**Background**

We are a start-up developing a tethered energy kite: a rigid wing that flies on a tether from a station on a truck and makes electricity from the wind. Farms and remote work sites want power for a season without a tower or foundations. We need the first units with pilot users this year, and will build four a year.

**Goals**

- Rated power of 20 kW in a wind of 11 m/s, with gusts to 14 m/s.
- Launch and land by itself, with nobody near the kite.
- Fly on at least 130 m of tether, and come home from full length within 90 s.
- Follow the wind round through any number of turns.
- Stand level and safe on ground that is uneven by 100 mm.
- If the site connection fails in flight, no equipment may be damaged and the kite must still land.
- Build cost of about 400,000 euros a unit, truck included.

**Constraints**

- The wing spans 8 m, as our flight permit and transport crate allow.
- The site gives 400 V three-phase and up to 30 kW.
- The station bolts to a bought two-axle chassis-cab rated for 11 t, with frame rails 864 mm apart over their outsides and 760 mm above the ground.
- The station with its truck weighs no more than 9 t.
- On the road it is no wider than 2.55 m, mirrors excepted. A hired crane may help to set it up.
- It works outdoors in rain and dust.
- The maker is a general metal and woodworking shop. It lays up no fibre laminate, and its nylon printer takes pieces up to 380 mm long.

---

**What the wing pulls**

I take 51 m/s as the flying speed in 11 m/s of wind. The air's pressure is then 0.5 × 1.225 × 51² = 1.59 kPa. A wing of about 4 m² at a lift coefficient of 1.25 pulls 8 kN. A gust to 14 m/s raises that by (14/11)² to 13 kN, which sizes everything from the spar to the truck's feet.

**Generate aloft or on the ground**

A generator on the winch would have to let line out at 20 kW / 8 kN = 2.5 m/s. It would use up 130 m in 52 s and then reel in again. Landing without help needs rotors on the kite anyway, so four rotors both hover it and generate, at 5 kW each.

The power comes down at 1,100 V DC, which is 18 A. Two copper conductors of 2.5 mm² and 160 m have 2.2 ohm and lose 0.7 kW. At 400 V they would lose 5.5 kW.

**Two points of pull**

With 13 kN spread evenly over 8 m, a tether at the middle bends the spar with 13 kN m. Two lugs 1.37 m either side bring that down to 5.6 kN m, at the price of a bridle.

The spar is a 60 × 75 × 2 mm box of 7075-T6. Alone it would reach 480 MPa, so 4 mm caps line its flanges over the middle 4.4 m. With no help from the skins that gives 230 MPa, and about 300 MPa through the lug's bolt holes, against a yield of about 500.

**A wing without laminate**

Moulded carbon would be lighter, but this shop can't make it, and moulds for four kites a year would eat into the price. The skins are 0.4 mm aluminium, rolled round routed foam cores and bonded. The main wing keeps one chord of 404 mm as far as the tips, so every bay is rolled to the same curves. Tips, pylons, nacelles and fin are printed PA12. The printer's length splits each tip into two, and the fin is printed in four.

Eight flaps trim the wing. The longest carries about 230 N. If that acts a fifth of its 123 mm chord behind the hinge, it needs 5.7 N m, and 9.2 in the gust. Its servo gives 8, with a peak of 16.

**Hovering 95 kg**

I allow 95 kg for the kite, to be weighed, and 16 kg for the tether. Four rotors at 360 N lift 1.32 times that.

Steady hover needs 272 N a rotor. At 70 % rotor efficiency that is 6.4 kW and 15 N m, against the motor's rated 16. The full 360 N needs about 20 N m, which is inside the 22 N m peak only. The motors drive directly, each shaft on two 6005 bearings. The blades are routed maple, which needs no mould.

The tailplane has 90 degrees of travel, for hover and for flight. Its servo gives 8 × 45/18 = 20 N m, or 19 after losses. The tail's 620 N, 1.7 m behind the rear bolt, bends the 60 × 4 mm boom at 114 MPa.

**Winding a live cable**

A drum of several layers would be shorter, but it buries warm cable. One layer of 53 turns on a 950 mm drum leaves every turn in the air; 48 turns pay out 145 m.

The gust puts 13 kN × 0.48 m = 6.25 kN m on the drum. A brake of 800 N m at the motor's shaft would hold 800 × 8 = 6.4 kN m, only 2 % more. This one holds 1,200 × 8 = 9.6 kN m, with a gearbox to suit. In flight a locking bolt takes over: 20 kN at its radius against a rated 40. The motor reels with 1,400 N m at 2.35 m/s, a pull of 2.9 kN.

A ball screw moves the guide sheave one lay a turn. It gives 2.8 kN. I put the carriage at about 0.7 kN, and a tether reeled in at the rated pull lifts it with 2.9 kN at most, so the difference stays within that. At full line a fixed cap takes the gust's lift. The sheave swings into the plane of the tether's bend, so the rope runs on a 200 mm radius throughout the sheave's 125 degrees of swing.

**A head that gives way**

The head turns on a crossed roller ring. At full line the tether leaves 0.88 m above it, so the pull loads the ring with 13 + 2 × 11.4/0.297 = 90 kN against a static 281.

Swinging the perched kite up to 20 degrees/s in one second takes about 400 N m by estimate; the drive gives 800. A gust 185 mm off the axis would make 2.4 kN m. A clutch slips at 1.6 kN m, so the head follows the kite and the teeth survive.

**Landing on a perch**

A landing strip needs clear ground and people. Here the kite hovers and the winch draws it in. Two prongs slide into V cradles, and printed heels rest on curved panels. Electric bolts then hold the prongs without power.

**Keeping the truck down**

At full line the tether pulls 5.3 m above the ground. The worst direction tips with 73 kN m. On its tyres alone, 7.3 t resists with about the same. Four outriggers put the feet 1.9 m out and raise that to 137 kN m. Their screw jacks lift a foot 190 mm and lower it 140 mm.

The mast's 250 × 10 mm tube sees 54 kN m at its foot, or 73 MPa, and about 100 when the pull lies across its corners. Deck, mast and head are welded from sawn S355 sections and laser-cut steel plate. Aluminium would save mass that the 9 t limit doesn't ask for. Welding warps, so the bearing and rail seats carry 1 to 3 mm that is milled off afterwards.

**When the site goes dark**

The bus runs through two contactors, up the mast, and through slip rings at mast, drum and swivel to one bridle leg. In the wing the servos' leads have a channel of their own behind the main spar. The inverters' screened CAN leads and the aerials' leads share the power channel. A 40 ohm resistor sits on the tether's side of the contactors and takes 1,100²/40 = 30 kW, so the rotors' 20 kW has somewhere to go. The winch has a braking resistor of its own. A pitot hose runs from the nose to the flight computer.

Truck, slewing rings, gearmotors, drives, clutch, locks, stators, servos, rope and slip rings are bought.

**Building and reaching it**

The deck is bolted to the frame, then come outriggers, cabinet and boxes, and the mast. Gear, ring and head follow, then drives, drum and level wind. The wing is bonded outward from its middle, bay by bay. Flaps, fuselage, tail and rotors go on next, and the kite is craned to its perch.

Flap servos come out on screwed hatches. Motors and inverters unscrew from the nacelles. The pinions slide off keyed shafts, so a clutch can be changed without a puller.

**Check**

- 20 kW at 11 m/s: missed. The rotors make 4 × 5 kW, but the tether loses 0.7 and the supply and the kite's servos take 1 by estimate, which leaves about 18 kW at the ground. Each must make about 5.5 kW, as 22 less 0.9 in the tether and 1 for the rest is 20; the blades' pitch and the drag this adds have to be worked out.
- Gusts to 14 m/s: missed in part, the rest to be tested. The static sums hold for spar, mast and drum lock, and the winch brake has 54 % in hand until the bolt is in. Still to be worked out are fatigue at the spar's bolt holes and the mast's welds, the winch pinion's teeth and key in the gust, and the wound tether's squeeze on the drum's 4 mm shell. But the sheave's own ring, 76 kN static, holds the gust up to a rope bend of about 70 degrees, not at the full 78. A larger one has to be sized, and the carriage's front grows with it. On part line a steep gust can also lift the carriage with more than the level wind's peak of 8.4 kN, so its motor, brake and screw bearings must hold the full 13 kN. That pull acts well ahead of the guide rails, so their blocks and screws have to be checked for the tilt.
- Launch and landing: to be tested. The lift margin of 1.32 rests on peak torque, and steady hover leaves the motors only 1 N m below their rating, on an estimated mass and efficiency. The kite must be weighed and a rotor's torque measured before release; if that margin is gone, the motors must grow.
- Tether: met, 145 m.
- Home in 90 s: 62 s at the winch's speed; to be tested in wind.
- Endless turning: met; ring and slip rings have no stops.
- Uneven ground: met, 140 mm at the worse end.
- Lost connection: missed. The station's 24 V comes from the supply that the site feeds. Without it the contactors open and the resistor drains the bus, so the kite can neither hover nor be reeled in. Its 67 Wh battery steers it for about a quarter of an hour. The station needs a battery of its own.
- Span: met, 8.0 m.
- 30 kW from the site: missed. Steady hover alone takes about 29 kW by estimate, but reeling in at full pull adds 7 kW, and full thrust needs about 39 kW at the rotors. The station's battery must feed rotors and winch with whatever they take beyond 30 kW, and with all of it when the site is lost; its size has to be worked out.
- Truck interface: met; tie plates bolt to the outsides of the rails, 864 mm apart, and the sills lie on top at 760 mm.
- Mass: met by estimate, 7.3 t of 9, which leaves 1.7 t for the station's battery.
- Road width: met, 2.34 m with kite, wind pole, mast and outriggers off. That costs a crane at every move.
- Rain and dust: to be tested. The gearmotors and locks are sealed to IP65, and the inverters sit under bonded covers. The servo drives hang under the head plate in a sheet box without gaskets, which is the weak spot. It needs gaskets and sealed cable entries, and the drives' cooling inside it has to be worked out.
- Cost: not costed; parts and hours have to be priced against the 400,000 euros. Sheet on foam, stock sections, wooden blades, printed fairings and catalogue drives serve it, since none needs a mould.

The model that follows has none of these changes yet. I hold back its release for the sheave's ring, the level wind, the battery, the drives' box, the rotors' extra 0.5 kW and the sums still open above.

design.py (build123d, millimetres) builds the pieces and their assembly, and ends with product, the parts list, where each made piece names the folder of its shop programs. Its other words: bodies: what moves as one, the first standing still; joins: how the copies of a body hold; joints: a tree, each at 0 in the pose drawn; stops: copies that meet at the end of a range; loops: pins that close a linkage; couples: gears, screws, belts and cables; cables: drawn only; order: each copy with the way it comes from, and how far; show: about six seconds of the product at work; beside: lies by the product; yearly: how many are made in a year; spec: the ratings, loads, sizes and flows of such a product; drives: what moves each axis; tools: tool points with their payload; balances: it walks, flies, swims or balances. Part 1 of 7:

FILE: design.py
"""Energy kite of 8 m span, with its perch, winch and mast on a truck."""

import cmath
import functools
import math

from build123d import *

# Sized for a pull of 8 kN on the tether, 13 kN in a gust. Screws and studs in tapped holes go in with threadlocker

BOND, FILM = 0.2, 0.1  # glue lines: where a piece slides in, and where it is pressed on or fitted
CLEAR = {3: 3.4, 4: 4.5, 5: 5.5, 6: 6.6, 8: 9, 10: 11, 12: 13.5, 16: 17.5, 20: 22, 24: 26}  # screw clearance holes
PITCH = {3: 0.5, 4: 0.7, 5: 0.8, 6: 1, 8: 1.25, 10: 1.5, 12: 1.75, 16: 2, 20: 2.5, 24: 3, 40: 1.5}
FIT = {8: 8.2, 10: 10.2}  # holes for bolts in shear
PILOT = 2.3  # for a 2.9 tapping screw


def ring(circle, count, first=0):
    """Points on a bolt circle."""
    return [(circle / 2 * math.cos(a := math.radians(first + 360 * k / count)), circle / 2 * math.sin(a)) for k in range(count)]


def grid(dx, dy, x=0, y=0):
    """Four points on a rectangle about x, y."""
    return [(x + i * dx / 2, y + j * dy / 2) for i in (-1, 1) for j in (-1, 1)]


def about(at, points):
    return [(at[0] + x, at[1] + y) for x, y in points]


def walk(moves, t, start=0j, shift=0):
    """Start, middle and end of each flat (a length) and bend (inner radius, angle; positive folds up) of a sheet, shift above its underside."""
    at, way, legs = start + 1j * shift, 1 + 0j, []
    for move in moves:
        if isinstance(move, tuple):
            arm = -1j * way * (move[0] + t - shift if move[1] > 0 else -move[0] - shift)
            half = cmath.rect(1, math.radians(move[1] / 2))
            legs.append((at, at - arm + arm * half, at - arm + arm * half**2))
            way *= half**2
        else:
            legs.append((at, None, at + way * move))
        at = legs[-1][2]
    return legs


def wrapped(bends, t):
    """An aerofoil wrapped from one sheet: its flat belly, the bends round the nose, and the flat that runs down to the trailing edge."""
    end = walk(bends, t)[-1][2]
    fall = math.radians(sum(b[1] for b in bends if isinstance(b, tuple)) - 180)
    back = (end.imag - 2 * t - BOND) / math.sin(fall)
    return [back * math.cos(fall) - end.real, *bends, back]


def nose_centre(moves, t, k):
    """The centre of the bend k."""
    heading = sum(b[1] for b in moves[:k] if isinstance(b, tuple))
    return walk(moves, t)[k][0] + cmath.rect(moves[k][0] + t, math.radians(heading + 90))


# ---- Truck: x forward from the mast's axis, z up from the ground
TYRE_D, TYRE_W, RIM_D, RIM_W = 860, 245, 495, 200  # 245/70 R19.5
REAR_AXLE, FRONT_AXLE, DUAL_Y, FRONT_HUB_Y, DISC_OFFSET, DISC_T = 540, 5560, 890, 1130, 35, 12
RAIL_Y, RAIL_Z, RAIL_TOP, RAIL_T, RAIL_REAR, RAIL_FRONT = 432, 510, 760, 8, -1820, 6050  # the standard 34 inch truck frame
CAB_ROWS = [(900, 4080, 5310, 1960), (1200, 4060, 5330, 2000), (1520, 4070, 5300, 1960), (1970, 4150, 4900, 1740), (2030, 4260, 4760, 1500)]  # z, rear, front, width
BONNET_ROWS = [(5335, 1750, 1500), (5700, 1560, 1410), (6080, 1260, 1270), (6180, 1100, 1160)]  # x, width, top
BUMPER_X, BUMPER_Z, BUMPER_HALF, LAMP_Y, LAMP_Z, FLAP_X, INLET_Y = -1880, 480, 880, 590, 750, 70, -700

# ---- Deck and outriggers; a steel section is width, height, wall
SILL, BEAM, BED_RAIL, POST, SKID = (100, 100, 5), (100, 225, 5), (60, 110, 4), (40, 40, 3), (40, 40, 4)
SILL_Y, SILL_REAR, SILL_FRONT = RAIL_Y - 50, -1600, 3850
BEAM_Z = RAIL_TOP + SILL[1]
DECK_Z = BEAM_Z + BEAM[1]
DECK_REAR, DECK_HALF, DECK_T, DECK_FRONT = -1620, 850, 5, -240
CROSS_BEAMS, BEARERS = (DECK_REAR + 50, -1000, -170, 170), (1250, 2250, 3230)
BED_REAR, BED_FRONT, BED_HALF, BED_RAIL_Y = 240, 3680, 1170, (-1140, -400, 400, 1140)
BED_Z = DECK_Z + BED_RAIL[1]
BOX_PITCH, BOX_L, BOX_W, BOX_H, BOX_T, BOX_COUNT, LID_SKIRT = 760, 710, 2300, 480, 3, 4, 65
BOX_X = [BED_REAR + POST[0] / 2 + BOX_PITCH * (k + 0.5) for k in range(BOX_COUNT)]
RACK_H, BRACE_RUN = 405, 330
TIE_X, TIE_W, TIE_T, TIE_BOLT_Z, TIE_DROP = (-600, 1700, 3000), 160, 10, 680, 130  # plates that tie the sills to the frame
REAR_ARM, FRONT_ARM, SLEEVE, LEG, JACK_POST = (120, 225, 6), (120, 140, 6), (120, 120, 8), (100, 100, 6), (120, 60, 4)
ARM_SWEEP, REAR_ARM_L, FRONT_ARM_X, FRONT_ARM_HALF, FRONT_ARM_Z = 17, 1000, 3760, 1960, 985
# For the road the kite, the wind pole, the mast with its head and the four arms are unbolted and craned off, which leaves the truck 2.35 m wide
ARM_FLANGE, ARM_FLANGE_T, ARM_BOLTS, FRONT_BEAM_HALF = (290, 225), 25, grid(230, 168) + grid(230, 56), 950
SLEEVE_Z, SLEEVE_L, LEG_L, FOOT_W, FOOT_T, FOOT_GUSSET_H, KNEE_RUN = 400, 705, 810, 300, 10, 190, 250
JACK_D, JACK_L, JACK_CAP_T, JACK_WASHER_T, HANDLE_L, HANDLE_T = 24, 520, 20, 3, 200, 15  # the screw moves the foot 190 up and 140 down
JACK_TOP = SLEEVE_Z + SLEEVE_L + 65
STRAP_Z, STRAP_W, STRAP_T, STRAP_BOLT_BACK, ARM_BOLT_Z, POST_BOLT_Z = 450, 100, 10, 30, [BEAM_Z + BEAM[1] / 2 + 55 * (k - 1.5) for k in range(4)], (485, 540)
STEP_X, STEP_W, STEP_H, STEP_D, STEP_R = -320, 330, 540, 25, 50
CABINET_X, CABINET_L, CABINET_W, CABINET_H, CABINET_T, CABINET_SKIRT = -1035, 1100, 1486, 640, 3, 60
CABINET_Z = DECK_Z + DECK_T + SKID[1]
CABINET_FEET = grid(900, 1200)
TAB_W, TAB_L, TAB_T = 30, 40, 12  # welded beside thin walls to take an M8
CABINET_TABS, BOX_TABS = grid(CABINET_L - 200, CABINET_W - 2 * CABINET_T - TAB_W), ring(BOX_W - 2 * BOX_T - TAB_W, 2, 90)
BOX_FEET = ring(2 * BED_RAIL_Y[2] + BED_RAIL[0] + TAB_W, 2, 90)
VENT_Y, VENT_Z, VENT_W, VENT_H, STOP_Y, STOP_Z, LATCH_X, LATCH_Z = (540, -25), 455, 230, 190, -630, 460, (-430, 280), 400
DOOR, DOORWAY, DOOR_SCREW_Z, GASKET_T, DOOR_SWITCH_AT = (-470, 320, 40, 570), (-400, 250, 90, 530), 65, 3, [(-75, 720), (-75, -720)]
SUPPLY_AT, SUPPLY_FEET, CONTACTOR_AT, CONTROLLER_AT, SMALL_FEET = (-60, 230), (520, 660), [(250, -300), (250, -450)], (-200, -420), 100
CHOPPER_AT, ARRESTER_AT, SEAL_T = (250, -610), (90, -610), 1
INLET_WAY, FEED_Y, FEED_Z, FEED_PITCH, FEED_D = (-400, -620), -60, 60, 36, 28  # cable ways in the cabinet and the mast
GLAND_D, GLAND_THREAD, GLAND_SPANNER, GLAND_NUT_T = 40, 12, 46, 7  # M40 x 1.5, grips the supply lead
EARTH_BAR_AT, LID_EARTH, MAST_EARTH, BANK_EARTH, HEAD_EARTH = (400, 300), (400, 560), (-165, 60), (0, 260), (380, 140)
BANK_X, BANK_Y, BANK_W, BANK_D, BANK_H, BANK_T, FRONT_DECK_T = 3350, -215, 620, 290, 950, 2, 8
BANK_FEET, BANK_TABS, BANK_WAY_Z = grid(BANK_D - 70, BANK_W + 40), ring(BANK_W - 2 * BANK_T - TAB_W, 2, 90), 30
LOUVRE_COLUMNS, LOUVRE_ROWS, LOUVRE_W, LOUVRE_H, LOUVRE_PITCH = 4, 16, 120, 12, 52
STAND_AT, STAND_TURN, STAND_T, STAND_GAP, STAND_SHIFT, STAND_POST_H = (2720, -1680), -50, 10, 200, 220, 420
STAND_POST = (100, STAND_GAP, 5)
STAND_OUTLINE = [(-390, 290), (40, 270), (170, 380), (170, 470), (-70, 660), (-60, 1130), (-130, 1130), (-450, 410)]
STAND_NOTCHES, STAND_NOTCH_D = [(-85, 720 + 110 * k) for k in range(4)], 60

# ---- Mast
MAST_LOW, MAST_HIGH, DUCT = (250, 250, 10), (220, 220, 8), (30, 60, 3)
MAST_PLATE, MAST_PLATE_T, MAST_BOLTS = (460, 860), 25, grid(380, 300) + grid(160, 760)
MAST_Z, MAST_STEP_Z, MAST_STEP_T, MAST_TOP_Z = DECK_Z + 2 * MAST_PLATE_T, 2860, 12, 4365
GUSSET_RUN, GUSSET_H, GUSSET_T = 260, 290, 12
SHELF_Z, SHELF_L, SHELF_T, SHELF_BRACE, BEACON_X, DUCT_Y, DUCT_Z, DUCT_L = 2135, 330, 6, 140, -330, 10, 2200, 660
BAND, BAND_L, BAND_Z = (20, 60, 3), 300, 2195

# ---- Head: x along the wing, -y toward the kite, z up from the ground
AZIMUTH = -62
FLANGE_D, FLANGE_T, GEAR_T, SPACER_T, HEAD_T, PEDESTAL_T, DRUM_FLOOR_T, DRUM_TOP_T = 390, 20, 24, 17, 25, 21, 16, 8
SEAT, SEAT_PLAY, SPACER_D, SPACER_BORE, SPIGOT_H, PEDESTAL_D, PEDESTAL_WAY, DOWEL_D, DOWEL_L = 3, 0.2, 284, 190, 4, 424, 30, 16, 50  # milled seats centre each ring, gear and spacer on the next
FACING, FLANGE_SPIGOT_D, HOLD_D, RIM_HOLDS, WINCH_HOLDS = 2, 309, 6.6, ring(402, 4, 45), ring(360, 4, 22.5)  # milled off seats after welding; holes that hold a plate on the mill's table
SLEW_BORE, SLEW_D, SLEW_H, SLEW_RACE, SLEW_INNER, SLEW_OUTER, SLEW_SINK, SLEW_BOLTS = 210, 380, 40, 297, 240, 350, 13, 8
AZIMUTH_GEAR_Z = MAST_TOP_Z + FLANGE_T
AZIMUTH_RING_Z, MAST_RING_Z = AZIMUTH_GEAR_Z + GEAR_T - SEAT, AZIMUTH_GEAR_Z + FACING
HEAD_Z = AZIMUTH_RING_Z + SLEW_H + SPACER_T - SEAT
HEAD_TOP = HEAD_Z + HEAD_T
WINCH_RING_Z = HEAD_TOP + PEDESTAL_T - 2 * SEAT
WINCH_GEAR_Z = WINCH_RING_Z + SLEW_H + SPACER_T - SEAT
DRUM_Z = WINCH_GEAR_Z + GEAR_T + SPACER_T
MODULE, PINION_TEETH, AZIMUTH_TEETH, WINCH_TEETH, PINION_W, PINION_BORE, PINION_KEY, BACKLASH = 5, 18, 90, 144, 30, 40, (12, 23.3, 0.6), 0.3
AZIMUTH_PINION_AT, WINCH_PINION_ANGLE = (MODULE * (PINION_TEETH + AZIMUTH_TEETH) / 2, 0), 110
WINCH_PINION_AT = ring(MODULE * (PINION_TEETH + WINCH_TEETH), 1, WINCH_PINION_ANGLE)[0]
AZIMUTH_MOUNT_Z, AZIMUTH_MOUNT_T, AZIMUTH_MOUNT_W, AZIMUTH_MOUNT_L, AZIMUTH_MOTOR_BOLTS, WINCH_MOTOR_BOLTS, LEVEL_MOTOR_BOLTS = 4368, 10, 190, 104, 82, 150, 84
CLUTCH_L, CLUTCH_PILOT_D, CLUTCH_BORE, OUTPUT_D, WINCH_NOSE_D = 98, 60, 24, 48, 110  # the winch's pinion comes out through the bore of its motor's nose
PINION_PLAY, KEYWAY_W, SHAFT_END_L = 0.02, PINION_KEY[0] + 0.1, PINION_W - 1
END_PLATE_D, END_PLATE_T, END_SCREW, END_THREAD, END_HEAD = 56, 10, 16, 36, 33.6  # a plate and an ISO 10642 screw clamp each pinion to its shaft's shoulder
DRUM_D, DRUM_T, DRUM_H, DRUM_DISC_D, TETHER_D, TURNS, DEAD_TURNS, LAY = 950, 4, 760, 1030, 11, 48, 5, 12
GROOVING_T, GROOVE_LAND, ROPE_R, HORN_T, ENTRY_ANGLE = 8, 3.5, 200, 25, 16  # the tether is nowhere bent under load tighter than ROPE_R
DRUM_TOP_Z, WOUND_R, SHELL_R = DRUM_Z + DRUM_FLOOR_T + DRUM_H, (DRUM_D + TETHER_D) / 2, DRUM_D / 2 - GROOVING_T
HORN_X, ROPE_CLAMP_BOLTS, DRUM_EARTH = WOUND_R - ROPE_R, ring(36, 2, 90), (0, -200)
ROPE_CLAMP_AT = (HORN_X - 50, ROPE_R)
LOCK_D, LOCK_STROKE, LOCK_NOSE_D, LOCK_BOLTS, LOCK_HOLES = 30, 28, 60, 80, ring(630, 8, 247.5)  # the bolt that holds the drum
HEAD_FRONT, STIFFENER_T, DRUM_WRAP = -870, 10, 359.8
HEAD_OUTLINE = [(-530, HEAD_FRONT, 20), (500, HEAD_FRONT, 20), (500, -330, 60), (640, -200, 40), (640, 200, 40), (200, 500, 150), (-330, 500, 150), (-420, -560, 100), (-530, -720, 60)]
SLIP_D, SLIP_BOLTS, SLIP_PINS, SLIP_FEET, SLIP_DRIVE, BUFFER_H, BUFFER_STUD = 120, 150, 70, 110, 150, 20, 18  # slip rings, each turned through two rubber buffers
DRIVE_BOX_X, DRIVE_BOX_L, DRIVE_BOX_W, DRIVE_BOX_H, DRIVE_BOX_T, DRIVE_BOX_LIP, DRIVE_PITCH = 485, 270, 340, 280, 2, 30, 85
DRIVE_BOX_BOLTS, DRIVE_AT = grid(200, DRIVE_BOX_W + DRIVE_BOX_LIP, DRIVE_BOX_X), [(DRIVE_BOX_X + 15, k * DRIVE_PITCH) for k in (-1, 0, 1)]
RESISTOR, RESISTOR_AT, RESISTOR_FEET = (60, 320, 100), (605, 0), ring(350, 2, 90)  # the winch's braking resistor stands in free air beside the drum
POLE_AT, POLE_D, POLE_WALL, POLE_TOP, AERIAL_D, AERIAL_TOP = (-470, -810), 70, 3, 8600, 40, 5940
POLE_FOOT, POLE_FOOT_T, POLE_BOLTS = 116, 12, grid(90, 90)
TETHER_X, TETHER_Z, BELLY_Y, ROLL = 185, 4730, -2150, 7
TETHER_END_Z = TETHER_Z + (TURNS + DEAD_TURNS - 1) * LAY
GUIDE_POST, GUIDE_X, GUIDE_Y, GUIDE_TOP, GUIDE_CAP_T = (100, 100, 8), (-260, 425), -580, 5367, 15  # level wind
RAIL_L, RAIL_PITCH, RAIL_RISE, BLOCK_BOLTS, BLOCK_Z, RAIL_FOOT_Z = 840, 60, 40, 35, (0, -170), 4515  # profile rail 25
RAIL_HOLES, RAIL_W, RAIL_SEAT_W, RAIL_SEAT = [RAIL_PITCH * (k + 0.5) for k in range(RAIL_L // RAIL_PITCH)], 23, 30, 1  # the seats are milled after welding
SCREW_AT, SCREW_LEAD, SCREW_FLAT, NUT_BOLTS, UNIT_BOLTS, GRUB_Z = (-130, GUIDE_Y), 10, 6, 51, 64, 29.5  # ball screw 25 x 10 in UCF204 units
SCREW_PLAY = 0.5  # the screw's two shoulders lie between the units' inner rings
RAIL_Y_SEAT = GUIDE_Y - GUIDE_POST[1] / 2 + RAIL_SEAT
CARRIAGE_Y = RAIL_Y_SEAT - RAIL_RISE
CHEEK_GAP, CHEEK_T, CARRIAGE_BACK_T, CARRIAGE_FRONT_T, CARRIAGE_FRONT_HALF, ROPE_WAY_D = 70, 6, 10, 20, 115, 60
CARRIAGE_FOOT, UPRIGHT_W, SOLE_W, WEB_X, TONGUE_HALF = -215, 70, 50, 360, 48
CHEEK_REAR, CHEEK_UNDER = CARRIAGE_Y - CARRIAGE_BACK_T, -CHEEK_GAP / 2 - CHEEK_T

# Flag sheave: it swings about the tether as this comes off the drum, and so always lies in the plane of the bend
LEAD_ANGLE, SHEAVE_OUT, SHEAVE_RIM, SHEAVE_W, FLAG_GAP, AXLE_D = 18, 220, 212, 34, 38, 25
FLAG_RING, FLAG_RACE, FLAG_INNER, FLAG_OUTER, FLAG_SINK = (90, 210, 25), 147.5, ring(112, 12, 15), ring(187, 12, 15), 8.6
FLAG_BOLTS = [(x, y) for x, y in FLAG_INNER if abs(y) > FLAG_GAP]  # the cheeks stand on the other four
FLAG_BASE_D, FLAG_BASE_T, FLAG_T, FLAG_RANGE, FLAG_STOP_R, FINGER_W, KEEPER_TUBE = 150, 12, 8, 125, 127, 20, (16, 2.8)
ARM_T, ARM_PLAY, ARM_RANGE, BRIDGE_OUT, BRIDGE_W, BRIDGE_T, SWIVEL_OUT = 5, 0.5, (-12, 60), 122, 44, 12, 150  # the fairlead's arm follows the tether round the sheave
FAIRLEAD_D, FAIRLEAD_SPIGOT_D, FAIRLEAD_L, THROAT_D, BELL_R, BELL_ANGLE, BELL_KNEE = 42, 32, 8, 14, 16, 50, 0
SENSOR_AT, SENSOR_TURN, SENSOR_FEET, SENSOR_WAY = (-105, 58), -30, 56, (0, -820)
ACROSS_ROPE = cmath.rect(1, math.radians(-LEAD_ANGLE))
SHEAVE_AT = complex(TETHER_X + ROPE_R, (WOUND_R + ROPE_R - (TETHER_X + ROPE_R) * ACROSS_ROPE.real) / ACROSS_ROPE.imag)
FLAG_AT = SHEAVE_AT - (ROPE_R - SHEAVE_OUT * 1j) * ACROSS_ROPE
SWIVEL_Y = SHEAVE_AT.imag - SWIVEL_OUT

# ---- Kite: x along the span, y forward from the leading edge, z from the belly to the suction side
SKIN_T = 0.4
WING = wrapped([(150, 16), 1, (22, 112), 1, (100, 42), 1, (330, 31)], SKIN_T)
WING_NOSE = nose_centre(WING, SKIN_T, 3)
CHORD, NOSE_Z = WING_NOSE.real + WING[3][0] + SKIN_T, WING_NOSE.imag
FLAP_TUBE_D, FLAP_TUBE_WALL = 20, 0.8  # stiffens the nose of the outer flaps
FLAP = wrapped([(FLAP_TUBE_D / 2 + BOND, 170), 1, (90, 24)], SKIN_T)
FLAP_AXIS = nose_centre(FLAP, SKIN_T, 1)
TAILPLANE = [135.5, (620, 18), 1, (10, 158), 1, (620, 18), 135.5]
TAIL_NOSE = nose_centre(TAILPLANE, SKIN_T, 3)
TAIL_WEDGE, TAIL_SPAR_BACK = 7, 75
TAIL_AXIS = TAIL_NOSE - cmath.rect(TAIL_SPAR_BACK, math.radians(TAIL_WEDGE))
SPAR, REAR_SPAR, SPAR_Y, REAR_SPAR_Y, SPAR_Z = (60, 75, 2), (16, 20, 1), -130, -290, SKIN_T + FILM
BOOM_D, STATION_T, RIB_T, PYLON_X, JOINT_X, FENCE_X = 60, 4, 1.5, 1560, 2400, 3590
PERCH_X, PERCH_RIB_T, PYLON_ARM = 785, 6, (40, 50, 3)
PYLON_HALF = PYLON_ARM[0] / 2 + STATION_T
BAYS = {"root": (BOOM_D / 2 + STATION_T, PERCH_X - PERCH_RIB_T / 2), "inner": (PERCH_X + PERCH_RIB_T / 2, PYLON_X - PYLON_HALF),
        "middle": (PYLON_X + PYLON_HALF, JOINT_X - STATION_T / 2), "outer": (JOINT_X + STATION_T / 2, FENCE_X - STATION_T / 2)}
WING_END = FENCE_X + STATION_T / 2
RIB_FIRST, RIB_LAST, JOINER_L, JOINER_STOCK = 3, 6, 300, (SPAR[0] - 2 * SPAR[2], SPAR[1] - 2 * SPAR[2], 2.5)
POWER_WAY, SIGNAL_WAY, RIB_LIGHT = (-58, 36), (-205, 38), (-255, 28)  # holes in the ribs
CORE_TRAIL, CORE_WAYS = -380, [(-100, -34, 60), (-257, -173, 36), (-226, -179, 58)]  # channels in the foam for looms and servos: from, to, height
FLAP_NOSE, DROOP, FLAP_RIB_T, FLAP_END, HORN, FLAP_TRAVEL = (-395, -32), 18, 6, 1.3, 45, 25
HINGE, HINGE_HOLE, HINGE_BUSH, HINGE_PIN = (-403, -56), 4.1, (6, 14, 4, 6), (4.2, 5.96, 9)  # set back to a fifth of the flap's chord; each bush floats 2.7 on its pin as the wing bends
FLAP_HINGE = FLAP_AXIS + (complex(*HINGE) - complex(*FLAP_NOSE)) * cmath.rect(1, math.radians(-DROOP))
SERVO, SERVO_BOLTS, SERVO_HUB, SERVO_SQUARE, SERVO_Y = (70, 30, 85), grid(56, 60, 0, -42.5), 4, 8, -215
BALL_W, ROD_END_L, HATCH_T, HATCH_BOLTS = 8, 27, 2.5, grid(96, 2 * (SERVO_Y - REAR_SPAR_Y), -37)  # from the servo's face
SERVO_BACK = FLAP_END + 2 * FLAP_RIB_T + BALL_W + SERVO_HUB  # the servo's face, from the bay's outer end
PUSHROD = math.hypot(SERVO_Y - HINGE[0], SERVO[1] / 2 - HINGE[1])
BELLY_STRIP = [(-84, 5), (-92, -10, 6), (-330, -12, 40)]
FENCE_OUTLINE = [*BELLY_STRIP, (-405, -72, 60), (-560, -118, 4), (-545, -85, 20), (-430, 12, 100), (-250, 60), (-200, 20)]
HINGE_ARM = [*BELLY_STRIP, (HINGE[0] + 2, HINGE[1] - 16, 10), (HINGE[0] - 16, HINGE[1] - 2, 10), (-400, 0.5), (-300, 10)]
TIP_ROWS = [(0, 0, -406, 1, 0), (45, -1, -405, 0.99, 0), (90, -32, -411, 0.92, 3), (200, -182, -455, 0.63, 14), (320, -348, -524, 0.39, 26), (392, -452, -572, 0.24, 34), (408, -500, -578, 0.12, 38)]  # x, lead, trail, thickness, rise
TIP_WALL, TIP_TURN, TIP_SPLIT = 1.5, 55, 350  # printed in two lengths
LUG_X, LUG_BASE, LUG_CORNER, LUG_BOLTS, LUG_EAR_T, LUG_EAR_R, LUG_PIN_Z, LUG_PIN_D = 1370, (96, 60, 8), 8, grid(76, 32), 14, 16, 32, 12
TOGGLE_W, TOGGLE_RUN, TOGGLE_REACH, TOGGLE_R, TOGGLE_PLAY, THRUST_WASHER_T = 24, 36, 64, 14, 0.2, 1.5  # cranked, so that the leg pulls through the middle of the pin
TOGGLE_OUTLINE = [(TOGGLE_W / 2, -TOGGLE_R, 4), (TOGGLE_W / 2, TOGGLE_RUN + TOGGLE_R, 20), (-TOGGLE_REACH - TOGGLE_R, TOGGLE_RUN + TOGGLE_R, 13), (-TOGGLE_REACH - TOGGLE_R, TOGGLE_RUN - TOGGLE_R, 13),
                  (-TOGGLE_W / 2, TOGGLE_RUN - TOGGLE_R, 7), (-TOGGLE_W / 2, -TOGGLE_R, 4)]
HARDPOINT, SPAR_CAP_HALF, SPAR_CAP_W, SPAR_CAP_T = (100, 50, 12), 2200, 54, 4  # the caps treble the spar's flanges, and hold it under 190 MPa in the gust
PRONG_Y, PRONG_H, PRONG_TIP, PRONG_RAMP, RUNNER_Z, HEEL_Y = -260, 55, -288, 38, -194, -440  # the perch rib's prong lies in the cradle, its runner on the panel
LATCH_BOLT, LATCH_BOLT_Z, LATCH_STROKE, LATCH_BOLTS, HEEL_W, HEEL_LAP = (50, 12), -266, 30, ring(96, 2), 16, 14
BUS_ENTRY, KITE_EARTH_S = (LUG_X - 70, -82), 474
GROMMETS = {"Feed grommet": (80, 70, CABINET_T), "Mast grommet": (FEED_D, 22, MAST_LOW[2]), "Bank grommet": (30, 20, BANK_T),
            "Drive box grommet": (20, 14, DRIVE_BOX_T), "Wing grommet": (14, 8, SKIN_T)}  # hole, bore, wall
STAY_X, STAY_BACK, STAY_ANGLE, STAY_L, STAY_S, STAY_PIN_D, STAY_PIN_L, STAY_EYE = 725, 30, (20, 12, 3), 330, -1280, 8, 116, 4.2

# Swivel: z from the ground end toward the kite
SWIVEL_D, SWIVEL_BORE, SOCKET_L, SOCKET_SPIGOT, SWIVEL_SCREW_Z, THRUST_Z, THRUST_H, SWIVEL_L, SPINDLE_D, SPINDLE_HEX = 60, 48, 45, 25, 58, 137, 12, 165, 17, 8
YOKE_Z, YOKE_LOCK_Z, YOKE_PIN_Z, YOKE_HALF, YOKE_R, YOKE_THREAD = 170, 181, 213, 42, 16, 30
YOKE_SIDE = [(16, YOKE_Z, 3), (16, YOKE_PIN_Z - YOKE_R, 8), (YOKE_HALF + YOKE_R, YOKE_PIN_Z - YOKE_R, 15), (YOKE_HALF + YOKE_R, YOKE_PIN_Z + YOKE_R, 15)]
YOKE_OUTLINE = YOKE_SIDE + [(-x, y, radius) for x, y, radius in YOKE_SIDE[::-1]]
LEG_FROM, LEG_TO = complex(LUG_X - TOGGLE_REACH, -LUG_PIN_Z - TOGGLE_RUN), complex(YOKE_HALF, BELLY_Y - SWIVEL_Y + YOKE_PIN_Z)
FORK_JAW, FORK_R = 6, 13

# Perch, in the kite's directions
PANEL_R, PANEL_T, PANEL_IN, PANEL_OUT, PANEL_FOOT, PANEL_RIB_T = 1500, 3, 490, 1250, -880, 6
PANEL_X, PANEL_Z, PANEL_TOP, PANEL_RIB_Y, SHELF_BACK = 700, -200, -300, (PANEL_FOOT + 20, -480), -310
CRADLE_D, CRADLE_R, CRADLE_HALF, CRADLE_SLOPE, CRADLE_Z = 20, 40, 180, 35, -235  # takes the prong from 130 to either side, 50 low or 130 high
PANEL_CHEEK_X = (PANEL_IN + 10, PANEL_OUT - 16)
PERCH_TUBE, PERCH_STRUT, PERCH_TUBE_Y, PERCH_TUBE_Z, PERCH_ARM_X, STRUT_RISE = (60, 60, 3), (50, 50, 3), (-370, -700), -450, 300, 220
WALL_T, WALL_HALF, WALL_Y = 10, 360, (-530, -320)
WALL_Z = BELLY_Y - HEAD_FRONT + WALL_T
PERCH_ARM_L = PERCH_TUBE_Z - PERCH_TUBE[1] / 2 - WALL_Z
STRUT_SLOPE = math.degrees(math.atan2(STRUT_RISE, PERCH_ARM_L))

# Pylons; a row is z, lead, trail, thickness
PYLON_TUBE_D, PYLON_TUBE_WALL, PYLON_TUBE_Y, PYLON_TUBE_Z, PYLON_WALL, PYLON_WAY_Y, COAX_WAY_D = 32, 4, 165, (-590, 490), 1.8, 125, 8
PYLON_ARM_Y, PYLON_ARM_Z, ARM_WAYS_D = (SPAR_Y + SPAR[0] / 2 + BOND, 190), 32, (34, 24)  # the arm carries both motors back to the spar, with their leads inside
SADDLE_HALF, SADDLE_Y, SADDLE_T = 36, -100, 4  # the flange by which a fairing is bonded to the wing
NACELLES = {"upper": (480, 356), "lower": (-365, 399)}  # z of the rotor's axis, y of the nacelle's front
PYLON_ROWS = {"upper": [(NOSE_Z, 222, -98, 66), (90, 222, -72, 63), (160, 224, 0, 55), (260, 228, 36, 50), (380, 232, 52, 48)],
              "lower": [(NOSE_Z, 222, -98, 66), (-30, 222, -74, 63), (-100, 226, 10, 55), (-180, 234, 66, 50), (-265, 244, 92, 48)]}
NACELLE_ROWS = [(0, 61), (60, 63), (180, 62), (260, 55), (335, 42)]  # behind the front, radius
CONE_ROWS, NACELLE_WALL = [(335, 42), (400, 25), (478, 3)], 1.8
CONE_VENT_D, CONE_VENT_BACK, CONE_VENTS, DRAIN_D = 14, 365, 4, 3  # the way out for the motor's cooling air and for rain
SINK, SINK_BACK, SINK_RISE, FIN_COUNT, FIN_PITCH, FIN_T, FIN_H = (84, 154, 4), 100, 65, 12, 6, 2, 16
SINK_BOLTS, INVERTER, INVERTER_BOLTS, MODULE_Y, MODULE_H, BOARD_T = grid(75, 134), (58, 124), grid(48, 114), -10, 12, 1.6
MODULE_BOLTS, COVER_WALL, COVER_PLAY, COVER_DEPTH = ring(68, 2, 90), 1.5, 0.5, 57
MODULE_PINS, MODULE_PIN_HOLE = [(-9, 27), (9, 27), (-10, -27), (0, -27), (10, -27)], 1.5  # bus and phases
BUS_PORT, PHASE_PORT, CAN_PORT, HALL_PORT = (0, 54), (0, -52), (-24, -16), (24, -18)  # terminals on the inverter board
INVERTER_LEADS = {BUS_PORT: 7, PHASE_PORT: 7, CAN_PORT: 3.5, HALL_PORT: 3}
ROD_Z, ROD_D, ROD_WALL, ROD_TOP, ROD_TOE, ELBOW_R, ELBOW_D, ELBOW_SOCKET, COAX_Z = -780, 36, 1, 1400, 3.5, 185, 42, 60, -120

# Motor and rotor: z forward from the nacelle's front
MOTOR_RIBS, RIB_MODULE, SHIELD_T, SHIELD_SPIGOT_D, SHIELD_BOLTS, MOUNT_SCREW_Z, MOUNT_SCREWS = 73, 2, 5, 116, ring(132, 6, 30), -7, 8
MOUNT_RING_D, MOUNT_RING_L, MOUNT_SKIRT_L, MOUNT_SCREW_FIRST = 123, 17, 16, 22.5
STATOR_D, STATOR_BORE, STACK_Z, STACK_L, END_TURN = 124, 96, 16, 48, 7  # 16 N m is 23 kPa of shear in the air gap
BEARING_D, BEARING_BORE, BEARING_W, REAR_BEARING_Z, FRONT_BEARING_Z = 47, 25, 12, -23, STACK_Z + STACK_L + 11  # 6005
HUB_Z, HUB_T, HUB_D, HUB_BORE, HUB_PILOT_D, BLADE_ROOT_T, BLADE_BOLTS, CLAMP_T, KEY = FRONT_BEARING_Z + 15, 10, 104, 20, 32, 14, 60, 6, (6, 6, 16)
BLADE_Z = HUB_Z + HUB_T
# Radius, chord, thickness, pitch: 360 N of thrust at 4600 rpm, 5 kW generated at 51 m/s. The root is cut flat from the first rows
BLADE_ROWS = [(6, 78, 36, 0), (28, 64, 29, 0), (48, 46, 19, 2), (68, 43, 13.5, 10), (90, 53, 11.5, 25), (115, 65, 10.5, 32), (145, 72, 9.2, 29), (180, 69, 8, 25),
              (215, 63, 7, 21), (250, 56, 6, 18), (285, 47, 4.8, 16), (315, 38, 3.8, 15), (340, 27, 2.9, 14), (360, 14, 2, 13)]
BLADE_FLAT_R, BLADE_HOLE = 64, 6.3
SPINNER_ROWS, SPINNER_WALL = [(r, HUB_Z + z) for r, z in ((55, -6), (55, 26), (49, 60), (34, 94), (16, 111), (0, 115))], 2  # radius, z
ROTORS = [(1, "upper", 1, 146), (1, "lower", -1, 70), (-1, "upper", -1, 150), (-1, "lower", 1, 115)]  # side, nacelle, hand, where the first blade points
LEAD_WAYS, AIR_WAY_D, BEARING_SEAT, KEY_DEPTH, HUB_KEYWAY = ring(78, 6, 90), 16, 25.01, 3.5, 12.8

# Fuselage: s forward along the boom's axis from the leading edge; a row is s, radius
BOOM_Z, BOOM_TILT, BOOM_S = 30, 10, (-2300, -240)
BOOM_WALL, BOOM_BOLT_S, BOOM_WAY_D, BOOM_PLUG_L, BOOM_PLUG_BORE = 4, (-270, -450), 14, 240, 46
KEEL_END, KEEL_END_HALF, KEEL_TOP, KEEL_BOTTOM, KEEL_ROOT, KEEL_FILLET = BOOM_BOLT_S[1] - 20, 20, 48, -78, (-320, -58), 8  # the keel's cheek, along and up from the boom's axis
CAP_ROWS, NOSE_ROWS = [(505, 52), (560, 41), (610, 24), (640, 9)], [(30, 97), (200, 86), (380, 68), (505, 52)]
POD_ROWS, NECK_ROWS = [(-345, 79), (-290, 93), (-210, 103), (-90, 104), (30, 97)], [(-690, 50), (-630, 51), (-560, 53), (-460, 59), (-400, 67), (-345, 79)]
FAIRING_ROWS, SHELL_T, FORMED_T, FORMER_L, SEAM, POD_GAP = [(-2125, 37), (-690, 50)], 1.5, 1, 20, 0.3, 1
NOSE_SCREW_S, AVIONICS, AVIONICS_S, AVIONICS_BOLTS, STANDOFF_H = (42, 494), (110, 70), 135, grid(100, 60), 8
SOCKETS, SUPPLY_PORT = [(14 * k, y) for y in (-20, 20) for k in range(-3, 4)], (40, 0)  # on the servo supply board, a fused socket for each lead
AERIAL_PORTS, COMPUTER_PORT, PITOT_PORT = [(-46, 0), (-46, 18)], (42, -18), (40, 6)  # on the flight computer
BATTERY_S, CONVERTER_S, CASE_BOLTS, KEEL_WAYS = 135, 300, 70, (56, 220, 400, 440)

# Tail
FIN_LEAD, FIN_TRAIL, FIN_THICK, FIN_Z, FIN_SPAR_D, FIN_SPAR_WALL, FIN_SPAR_Y, FIN_WAY_Y, FIN_WALL = -2140, -2460, 52, (-318, 15, 290, 600, 780), 24, 2, -2230, -2190, 1.2  # printed in four lengths
TAIL_Y, TAIL_Z, TAIL_HALF, TAIL_POD_HALF, TAIL_CHEEK_T, TAIL_POD_Y, TAIL_POD_TOP = -2140, 860, 660, 66, 10, (-2260, -2060), 905
TAIL_SHAFT_D, TAIL_SHAFT_HALF, TAIL_BOLT_X, TAIL_ROOT_X, TAIL_ROOT_T, TAIL_TUBE_D, BALANCE_L = 17, 190, 150, 67, 4, 20, 175
TAIL_MODULE, TAIL_PINION_TEETH, TAIL_GEAR_TEETH, TAIL_GEAR_W, TAIL_SERVO_X, TAIL_HUB_L = 1.5, 18, 45, 8, 39, 12
TAIL_TUBE_WALL, TAIL_SHAFT_PLAY, TAIL_BACKLASH, SQUARE_PLAY, SQUARE_R, GEAR_PIN_SEAT = 1.4, 0.04, 0.1, 0.1, 0.8, 4.98
TAIL_FLOOR_T = 12  # the pod's floor carries the tailplane's lift to the fin, and holds the servo's pinion in mesh
TAIL_SERVO_Z = TAIL_Z - TAIL_MODULE * (TAIL_PINION_TEETH + TAIL_GEAR_TEETH) / 2
TAIL_COVER_BOLTS = grid(2 * TAIL_POD_HALF - TAIL_CHEEK_T, 60, 0, -2150)
TAIL_CONE_ROWS, TAIL_CONE_Z = [(TAIL_POD_Y[0], 28), (-2394, 64), (-2475, 88)], 850

# Turned pieces: radius, z and the chamfer of that corner
HOUSING_PROFILE = [(STATOR_D / 2 + 0.03, SHIELD_T, 0.5), (75, SHIELD_T), (75, FRONT_BEARING_Z + 4), (28, FRONT_BEARING_Z + 4), (28, HUB_Z - 1, 0.5), (20.5, HUB_Z - 1), (20.5, FRONT_BEARING_Z + BEARING_W), (BEARING_D / 2, FRONT_BEARING_Z + BEARING_W),
                   (BEARING_D / 2, FRONT_BEARING_Z, 0.5), (59.5, FRONT_BEARING_Z), (59.5, STACK_Z + STACK_L), (STATOR_D / 2 + 0.03, STACK_Z + STACK_L)]
SHIELD_PROFILE = [(20.5, -26), (28, -26, 0.5), (28, -14), (SHIELD_SPIGOT_D / 2, -14, 0.8), (SHIELD_SPIGOT_D / 2, 0), (70.5, 0), (70.5, SHIELD_T), (STATOR_D / 2, SHIELD_T), (STATOR_D / 2, 8, 0.5), (59, 8), (59, 5), (52, 5), (52, -11),
                  (BEARING_D / 2, -11, 0.5), (BEARING_D / 2, REAR_BEARING_Z - 1), (20.5, REAR_BEARING_Z - 1)]
SHAFT_END, SHAFT_HOLLOW = BLADE_Z + BLADE_ROOT_T - 1, FRONT_BEARING_Z + 5
SHAFT_PROFILE = [(8, REAR_BEARING_Z), (BEARING_SEAT / 2, REAR_BEARING_Z, 0.5), (BEARING_SEAT / 2, REAR_BEARING_Z + BEARING_W), (14.98, REAR_BEARING_Z + BEARING_W, 0.5), (14.98, STACK_Z + STACK_L), (17, STACK_Z + STACK_L),
                 (17, FRONT_BEARING_Z - 6), (15, FRONT_BEARING_Z - 6), (15, FRONT_BEARING_Z), (BEARING_SEAT / 2, FRONT_BEARING_Z), (BEARING_SEAT / 2, HUB_Z, 0.5), (HUB_BORE / 2 - 0.01, HUB_Z), (HUB_BORE / 2 - 0.01, SHAFT_END, 0.5),
                 (4, SHAFT_END), (4, SHAFT_HOLLOW), (8, SHAFT_HOLLOW)]
HUB_PROFILE = [(HUB_BORE / 2, HUB_Z, 0.5), (HUB_D / 2, HUB_Z, 0.5), (HUB_D / 2, BLADE_Z, 0.5), (HUB_PILOT_D / 2, BLADE_Z), (HUB_PILOT_D / 2, BLADE_Z + BLADE_ROOT_T - 0.5, 0.5), (HUB_BORE / 2, BLADE_Z + BLADE_ROOT_T - 0.5)]
MOUNT_RING_PROFILE = [(SHIELD_SPIGOT_D / 2 + 0.03, 0, 0.5), (MOUNT_RING_D / 2, 0, 0.5), (MOUNT_RING_D / 2, -MOUNT_RING_L), (SHIELD_SPIGOT_D / 2, -MOUNT_RING_L), (SHIELD_SPIGOT_D / 2, -MOUNT_RING_L - MOUNT_SKIRT_L, 0.5),
                      (56, -MOUNT_RING_L - MOUNT_SKIRT_L), (56, -14.5), (SHIELD_SPIGOT_D / 2 + 0.03, -14.5)]
SPACER_PROFILE = [(SPACER_BORE / 2, -SPIGOT_H), ((SLEW_BORE - SEAT_PLAY) / 2, -SPIGOT_H, 0.5), ((SLEW_BORE - SEAT_PLAY) / 2, 0), ((SPACER_D - SEAT_PLAY) / 2, 0), ((SPACER_D - SEAT_PLAY) / 2, SPACER_T, 0.5), (SPACER_BORE / 2, SPACER_T)]
LUG_SPAN, PIN_HEAD, PIN_FLATS = TOGGLE_W + 2 * (THRUST_WASHER_T + TOGGLE_PLAY + LUG_EAR_T), (22, 6), 17

PIN_PROFILE = [(0, -LUG_SPAN - 14), (5, -LUG_SPAN - 14, 1), (5, -LUG_SPAN - 2.5), (3.8, -LUG_SPAN - 2.5), (3.8, -LUG_SPAN + 0.5), (LUG_PIN_D / 2 - 0.025, -LUG_SPAN + 0.5, 0.5), (LUG_PIN_D / 2 - 0.025, 0), (PIN_HEAD[0] / 2, 0), (PIN_HEAD[0] / 2, PIN_HEAD[1], 0.5), (0, PIN_HEAD[1])]
SOCKET_PROFILE = [(6, 0), (SWIVEL_D / 2, 0, 4), (SWIVEL_D / 2, SOCKET_L), (SWIVEL_BORE / 2 - 0.02, SOCKET_L), (SWIVEL_BORE / 2 - 0.02, SOCKET_L + SOCKET_SPIGOT, 0.8), (14, SOCKET_L + SOCKET_SPIGOT), (14, 50), (6, 14)]
SWIVEL_PROFILE = [(SWIVEL_BORE / 2, SOCKET_L, 0.8), (SWIVEL_D / 2, SOCKET_L), (SWIVEL_D / 2, 130), (22, SWIVEL_L), (10, SWIVEL_L, 0.5), (10, THRUST_Z + THRUST_H), (17.6, THRUST_Z + THRUST_H), (17.6, 120), (SWIVEL_BORE / 2, 120)]
SPINDLE_PROFILE = [(4, 127), (15, 127, 0.5), (15, THRUST_Z), (SPINDLE_D / 2 - 0.02, THRUST_Z), (SPINDLE_D / 2 - 0.02, YOKE_Z), (6.5, YOKE_Z), (6.5, YOKE_Z + 4), (8, YOKE_Z + 4), (8, YOKE_Z + 26, 1.3), (4, YOKE_Z + 26)]
FAIRLEAD_PROFILE = [(THROAT_D / 2, -BRIDGE_T, 2), (FAIRLEAD_SPIGOT_D / 2, -BRIDGE_T, 0.8), (FAIRLEAD_SPIGOT_D / 2, 0), (FAIRLEAD_D / 2, 0), (FAIRLEAD_D / 2, FAIRLEAD_L, 1), (THROAT_D / 2, FAIRLEAD_L)]
BOOM_PLUG_PROFILE = [(BOOM_PLUG_BORE / 2, 0), (BOOM_D / 2 - BOOM_WALL - BOND, 0, 1), (BOOM_D / 2 - BOOM_WALL - BOND, BOOM_PLUG_L, 1), (BOOM_PLUG_BORE / 2, BOOM_PLUG_L)]
TAIL_GEAR_PROFILE = [(TAIL_SHAFT_D / 2, -TAIL_HUB_L, 0.5), (14, -TAIL_HUB_L, 0.5), (14, 0), (TAIL_MODULE * (TAIL_GEAR_TEETH / 2 + 1), 0), (TAIL_MODULE * (TAIL_GEAR_TEETH / 2 + 1), TAIL_GEAR_W), (TAIL_SHAFT_D / 2, TAIL_GEAR_W, 0.5)]
TAIL_PINION_PROFILE = [(4, 0), (TAIL_MODULE * (TAIL_PINION_TEETH / 2 + 1), 0), (TAIL_MODULE * (TAIL_PINION_TEETH / 2 + 1), TAIL_GEAR_W), (4, TAIL_GEAR_W)]
PINION_PROFILE = [(PINION_BORE / 2, 0, 1), (MODULE * (PINION_TEETH / 2 + 1), 0), (MODULE * (PINION_TEETH / 2 + 1), PINION_W), (PINION_BORE / 2, PINION_W, 1)]
END_PLATE_PROFILE = [(CLEAR[END_SCREW] / 2, 0), (END_PLATE_D / 2, 0, 0.5), (END_PLATE_D / 2, END_PLATE_T, 0.5), (END_HEAD / 2, END_PLATE_T), (CLEAR[END_SCREW] / 2, END_PLATE_T - (END_HEAD - CLEAR[END_SCREW]) / 2)]

CUT = Mode.SUBTRACT
X, Y, Z = Vector(1, 0, 0), Vector(0, 1, 0), Vector(0, 0, 1)


# ---- Features that many pieces share

def xy(point):
    return point.real, point.imag


def outline(points):
    """A sketch through corners (x, y), or (x, y, radius) where they are rounded."""
    if sum(a[0] * b[1] - a[1] * b[0] for a, b in zip(points, [*points[1:], points[0]])) < 0:
        points = points[::-1]
    with BuildSketch() as sketch:
        Polygon(*[p[:2] for p in points], align=None)
        for x, y, radius in (p for p in points if len(p) > 2):
            fillet(sketch.vertices().sort_by_distance((x, y, 0))[0], radius)
    return sketch.sketch


def holes(d, points):
    """Round holes in the sketch at hand."""
    with Locations(*points):
        Circle(d / 2, mode=CUT)


def window(w, h, points, radius=0):
    """Rectangular holes in the sketch at hand."""
    with Locations(*points):
        RectangleRounded(w, h, radius, mode=CUT) if radius else Rectangle(w, h, mode=CUT)


def slab(x0, x1, y0, y1, z0, z1, mode=Mode.ADD):
    add(Solid.make_box(abs(x1 - x0), abs(y1 - y0), abs(z1 - z0), Plane((min(x0, x1), min(y0, y1), min(z0, z1)))), mode=mode)


def rod(d, length, *starts, along=Z, mode=Mode.ADD):
    """Cylinders from the given points; (x, y) lies on z = 0."""
    add([Solid.make_cylinder(d / 2, length, Plane(Vector(s), z_dir=along)) for s in starts or [(0, 0, 0)]], mode=mode)


def drill(d, depth, *starts, along=Z):
    rod(d, depth, *starts, along=along, mode=CUT)


def tap_blind(d, depth, *starts, along=Z):
    """Tapped holes, with the tap drill's hole and point beyond the thread."""
    core, deeper = d - PITCH[d], depth + 3 * PITCH[d]
    drill(d, depth, *starts, along=along)
    drill(core, deeper, *starts, along=along)
    add([Solid.make_cone(core / 2, 0, 0.3 * core, Plane(Vector(s) + along * deeper, z_dir=along)) for s in starts], mode=CUT)


def drill_radially(d, z, outer, depth, count, first=0):
    for x, y in ring(2, count, first):
        drill(d, depth, (x * outer, y * outer, z), along=Vector(-x, -y, 0))


def chamfered(profile):
    """The corners of a turned profile, with its chamfers cut."""
    corners, points = [complex(*p[:2]) for p in profile], []
    for k, (at, p) in enumerate(zip(corners, profile)):
        near = (corners[k - 1], corners[(k + 1) % len(corners)])
        points += [xy(at + (n - at) / abs(n - at) * p[2]) for n in near] if len(p) > 2 else [p[:2]]
    return points


def lathe(profile, mode=Mode.ADD):
    revolve(Plane.XZ * outline(chamfered(profile)), Axis.Z, mode=mode)


def hollow_section(section, corner=2):
    """A hollow rectangular section; its corners' radius is so many walls."""
    w, h, wall = section
    with BuildSketch() as sketch:
        RectangleRounded(w, h, corner * wall) if corner else Rectangle(w, h)
        window(w - 2 * wall, h - 2 * wall, [(0, 0)], (corner - 1) * wall if corner else 0)
    return sketch.sketch


def beam(section, length, start=0, end=0):
    """A steel section along z, mitred across its width by the angles start and end."""
    over = section[0] * (bool(start) or bool(end))
    extrude(Pos(0, 0, -over) * hollow_section(section), length + 2 * over)
    for z, angle, keep in ((0, start, Keep.TOP), (length, end, Keep.BOTTOM)):
        if over:
            split(bisect_by=Plane((0, 0, z), z_dir=Z.rotate(Axis.Y, -angle)), keep=keep)


def pipe(d, wall, length):
    rod(d, length)
    drill(d - 2 * wall, length)


def traced(legs):
    return [Edge.make_three_point_arc(xy(a), xy(m), xy(b)) if m is not None else Edge.make_line(xy(a), xy(b)) for a, m, b in legs]


def closed(edges):
    face = Face(Wire(edges))
    return face if face.normal_at().Z > 0 else -face


def fold(moves, t, x0, x1, start=0j, at=Plane.YZ):
    """A folded or rolled sheet from x0 to x1, whose first flat lies on z = 0 and runs along y."""
    under, over = walk(moves, t, start), walk(moves, t, start, t)
    ends = [(under[0][0], None, over[0][0]), (under[-1][2], None, over[-1][2])]
    extrude(at.offset(x0) * closed(traced(under + over + ends)), x1 - x0, dir=at.z_dir)


def aerofoil(moves, start, inset=0, trim=0):
    """The face inside a wrapped skin's outer line less inset, with trim cut off its trailing edge."""
    legs = walk([moves[0] - trim, *moves[1:-1], moves[-1] - trim], SKIN_T, start + trim, inset)
    return closed(traced([*legs, (legs[-1][2], None, legs[0][0])]))


def channel(length, width, height, t):
    """A U along x, open toward +z, centred on the origin; plate takes a larger bend radius than sheet."""
    radius = t if t < 6 else 1.6 * t
    for at in (Plane.YZ, Plane((0, 0, 0), -Y, -X)):
        fold([width / 2 - radius - t, (radius, 90), height - radius - t], t, -length / 2, length / 2, at=at)


def tray(length, width, height, t):
    """A lid lying on its back, with all four edges folded up and the corners relieved."""
    channel(length - 4 * t - 2, width, height, t)
    for way in (X, -X):
        fold([length / 2 - 2 * t, (t, 90), height - 2 * t], t, -width / 2 + 2 * t + 1, width / 2 - 2 * t - 1, at=Plane((0, 0, 0), way, way.cross(Z)))


def end_wall(width, height, t):
    """The sketch of a plate that closes a channel."""
    half = width / 2 - t
    return outline([(-half, t, t), (half, t, t), (half, height), (-half, height)])


def gear(module, teeth, backlash):
    """Involute teeth of 20 degrees, with a tooth on +x."""
    pitch = module * teeth / 2
    base, tip, root = pitch * math.cos(math.radians(20)), pitch + module, pitch - 1.25 * module
    involute = lambda r: math.sqrt(max(r / base, 1) ** 2 - 1) - math.acos(min(base / r, 1))
    half = lambda r: (math.pi * module - 2 * backlash) / 4 / pitch + involute(pitch) - involute(r)
    lean = math.acos(min(base / root, 1))
    turn = math.pi / 4 - lean / 2
    run = module * (0.38 + 1.5 / teeth) * math.tan(turn)  # the root radius that the hob leaves
    foot, legs = root + run * math.cos(lean), []
    low = max(base, foot)
    for k in range(teeth):
        on = lambda r, side, k=k: cmath.rect(r, 2 * math.pi * k / teeth + side * half(r))
        floor = lambda side, k=k: on(root, side, k) * cmath.rect(1, side * run / root)
        legs += [(on(tip, -1), on(tip, 0), on(tip, 1)), (floor(1), None, floor(-1, k + 1))]
        for side in (-1, 1):
            chord = (on(foot, side) + floor(side)) / 2
            legs += [(on(low, side), on((low + tip) / 2, side), on(tip, side)), (on(foot, side), chord + (on(root, side) - chord) / (1 + 1 / math.cos(turn)), floor(side))]
            legs += [(on(foot, side), None, on(low, side))] * (low > foot)
    return closed(traced(legs))


def streamline(chord, thick, blunt=1.2, camber=0):
    """A four-digit aerofoil from its leading edge at the origin toward -y, closed by a blunt trailing edge."""
    fractions = [(k / 10) ** 2 for k in range(11)]
    half = lambda s: 5 * (thick - 0.3 * blunt) * (0.2969 * s**0.5 - 0.126 * s - 0.3516 * s**2 + 0.2843 * s**3 - 0.1036 * s**4) + s * blunt / 2
    points = [(side * half(s) + 4 * camber * s * (1 - s), -s * chord) for side, run in ((1, fractions[:0:-1]), (-1, fractions)) for s in run]
    return Face(Wire([Edge.make_spline(points, parameters=list(range(21))), Edge.make_line(points[-1], points[0])]))


def strut(rows, wall=0):
    """A streamlined body along z through rows (z, lead, trail, thickness); with wall, the room inside it."""
    faces = [Pos(0, lead - wall, z) * streamline(lead - trail - 7 * wall, thick - 2 * wall, 0.6 if wall else 1.6) for z, lead, trail, thick in rows]
    return Solid.make_loft([f.outer_wire() for f in faces])


def spindle(rows, wall=0, past=0):
    """A round body along z through rows (z, radius); with wall, the room inside it, which runs past its ends."""
    points = [(r - wall, z) for z, r in rows]
    (r0, z0), (r1, z1) = points[0], points[-1]
    out = math.copysign(past, z1 - z0)
    corners = [(r1, z1), *[(r1, z1 + out)] * bool(past), (0, z1 + out), (0, z0 - out), *[(r0, z0 - out)] * bool(past), (r0, z0)]
    side = Edge.make_spline(points) if len(points) > 2 else Edge.make_line(*points)
    return Solid.revolve(Plane.XZ * Face(Wire([side, *[Edge.make_line(a, b) for a, b in zip(corners, corners[1:])]])), 360, Axis.Z)


def radius_at(rows, s):
    """The radius of a round body at s, between its two nearest rows."""
    (s0, r0), (s1, r1) = sorted(rows, key=lambda row: abs(row[0] - s))[:2]
    return r0 + (r1 - r0) * (s - s0) / (s1 - s0)


def frame(origin, x, z):
    return Plane(Vector(origin), x, z).location


BOOM = frame((0, 0, BOOM_Z), X, Y.rotate(Axis.X, -BOOM_TILT))  # z is s, y points to the belly


def on_boom(s, up=0):
    """y and z in the kite of a point at s, up from the boom's axis."""
    p = (BOOM * Pos(0, -up, s)).position
    return p.Y, p.Z
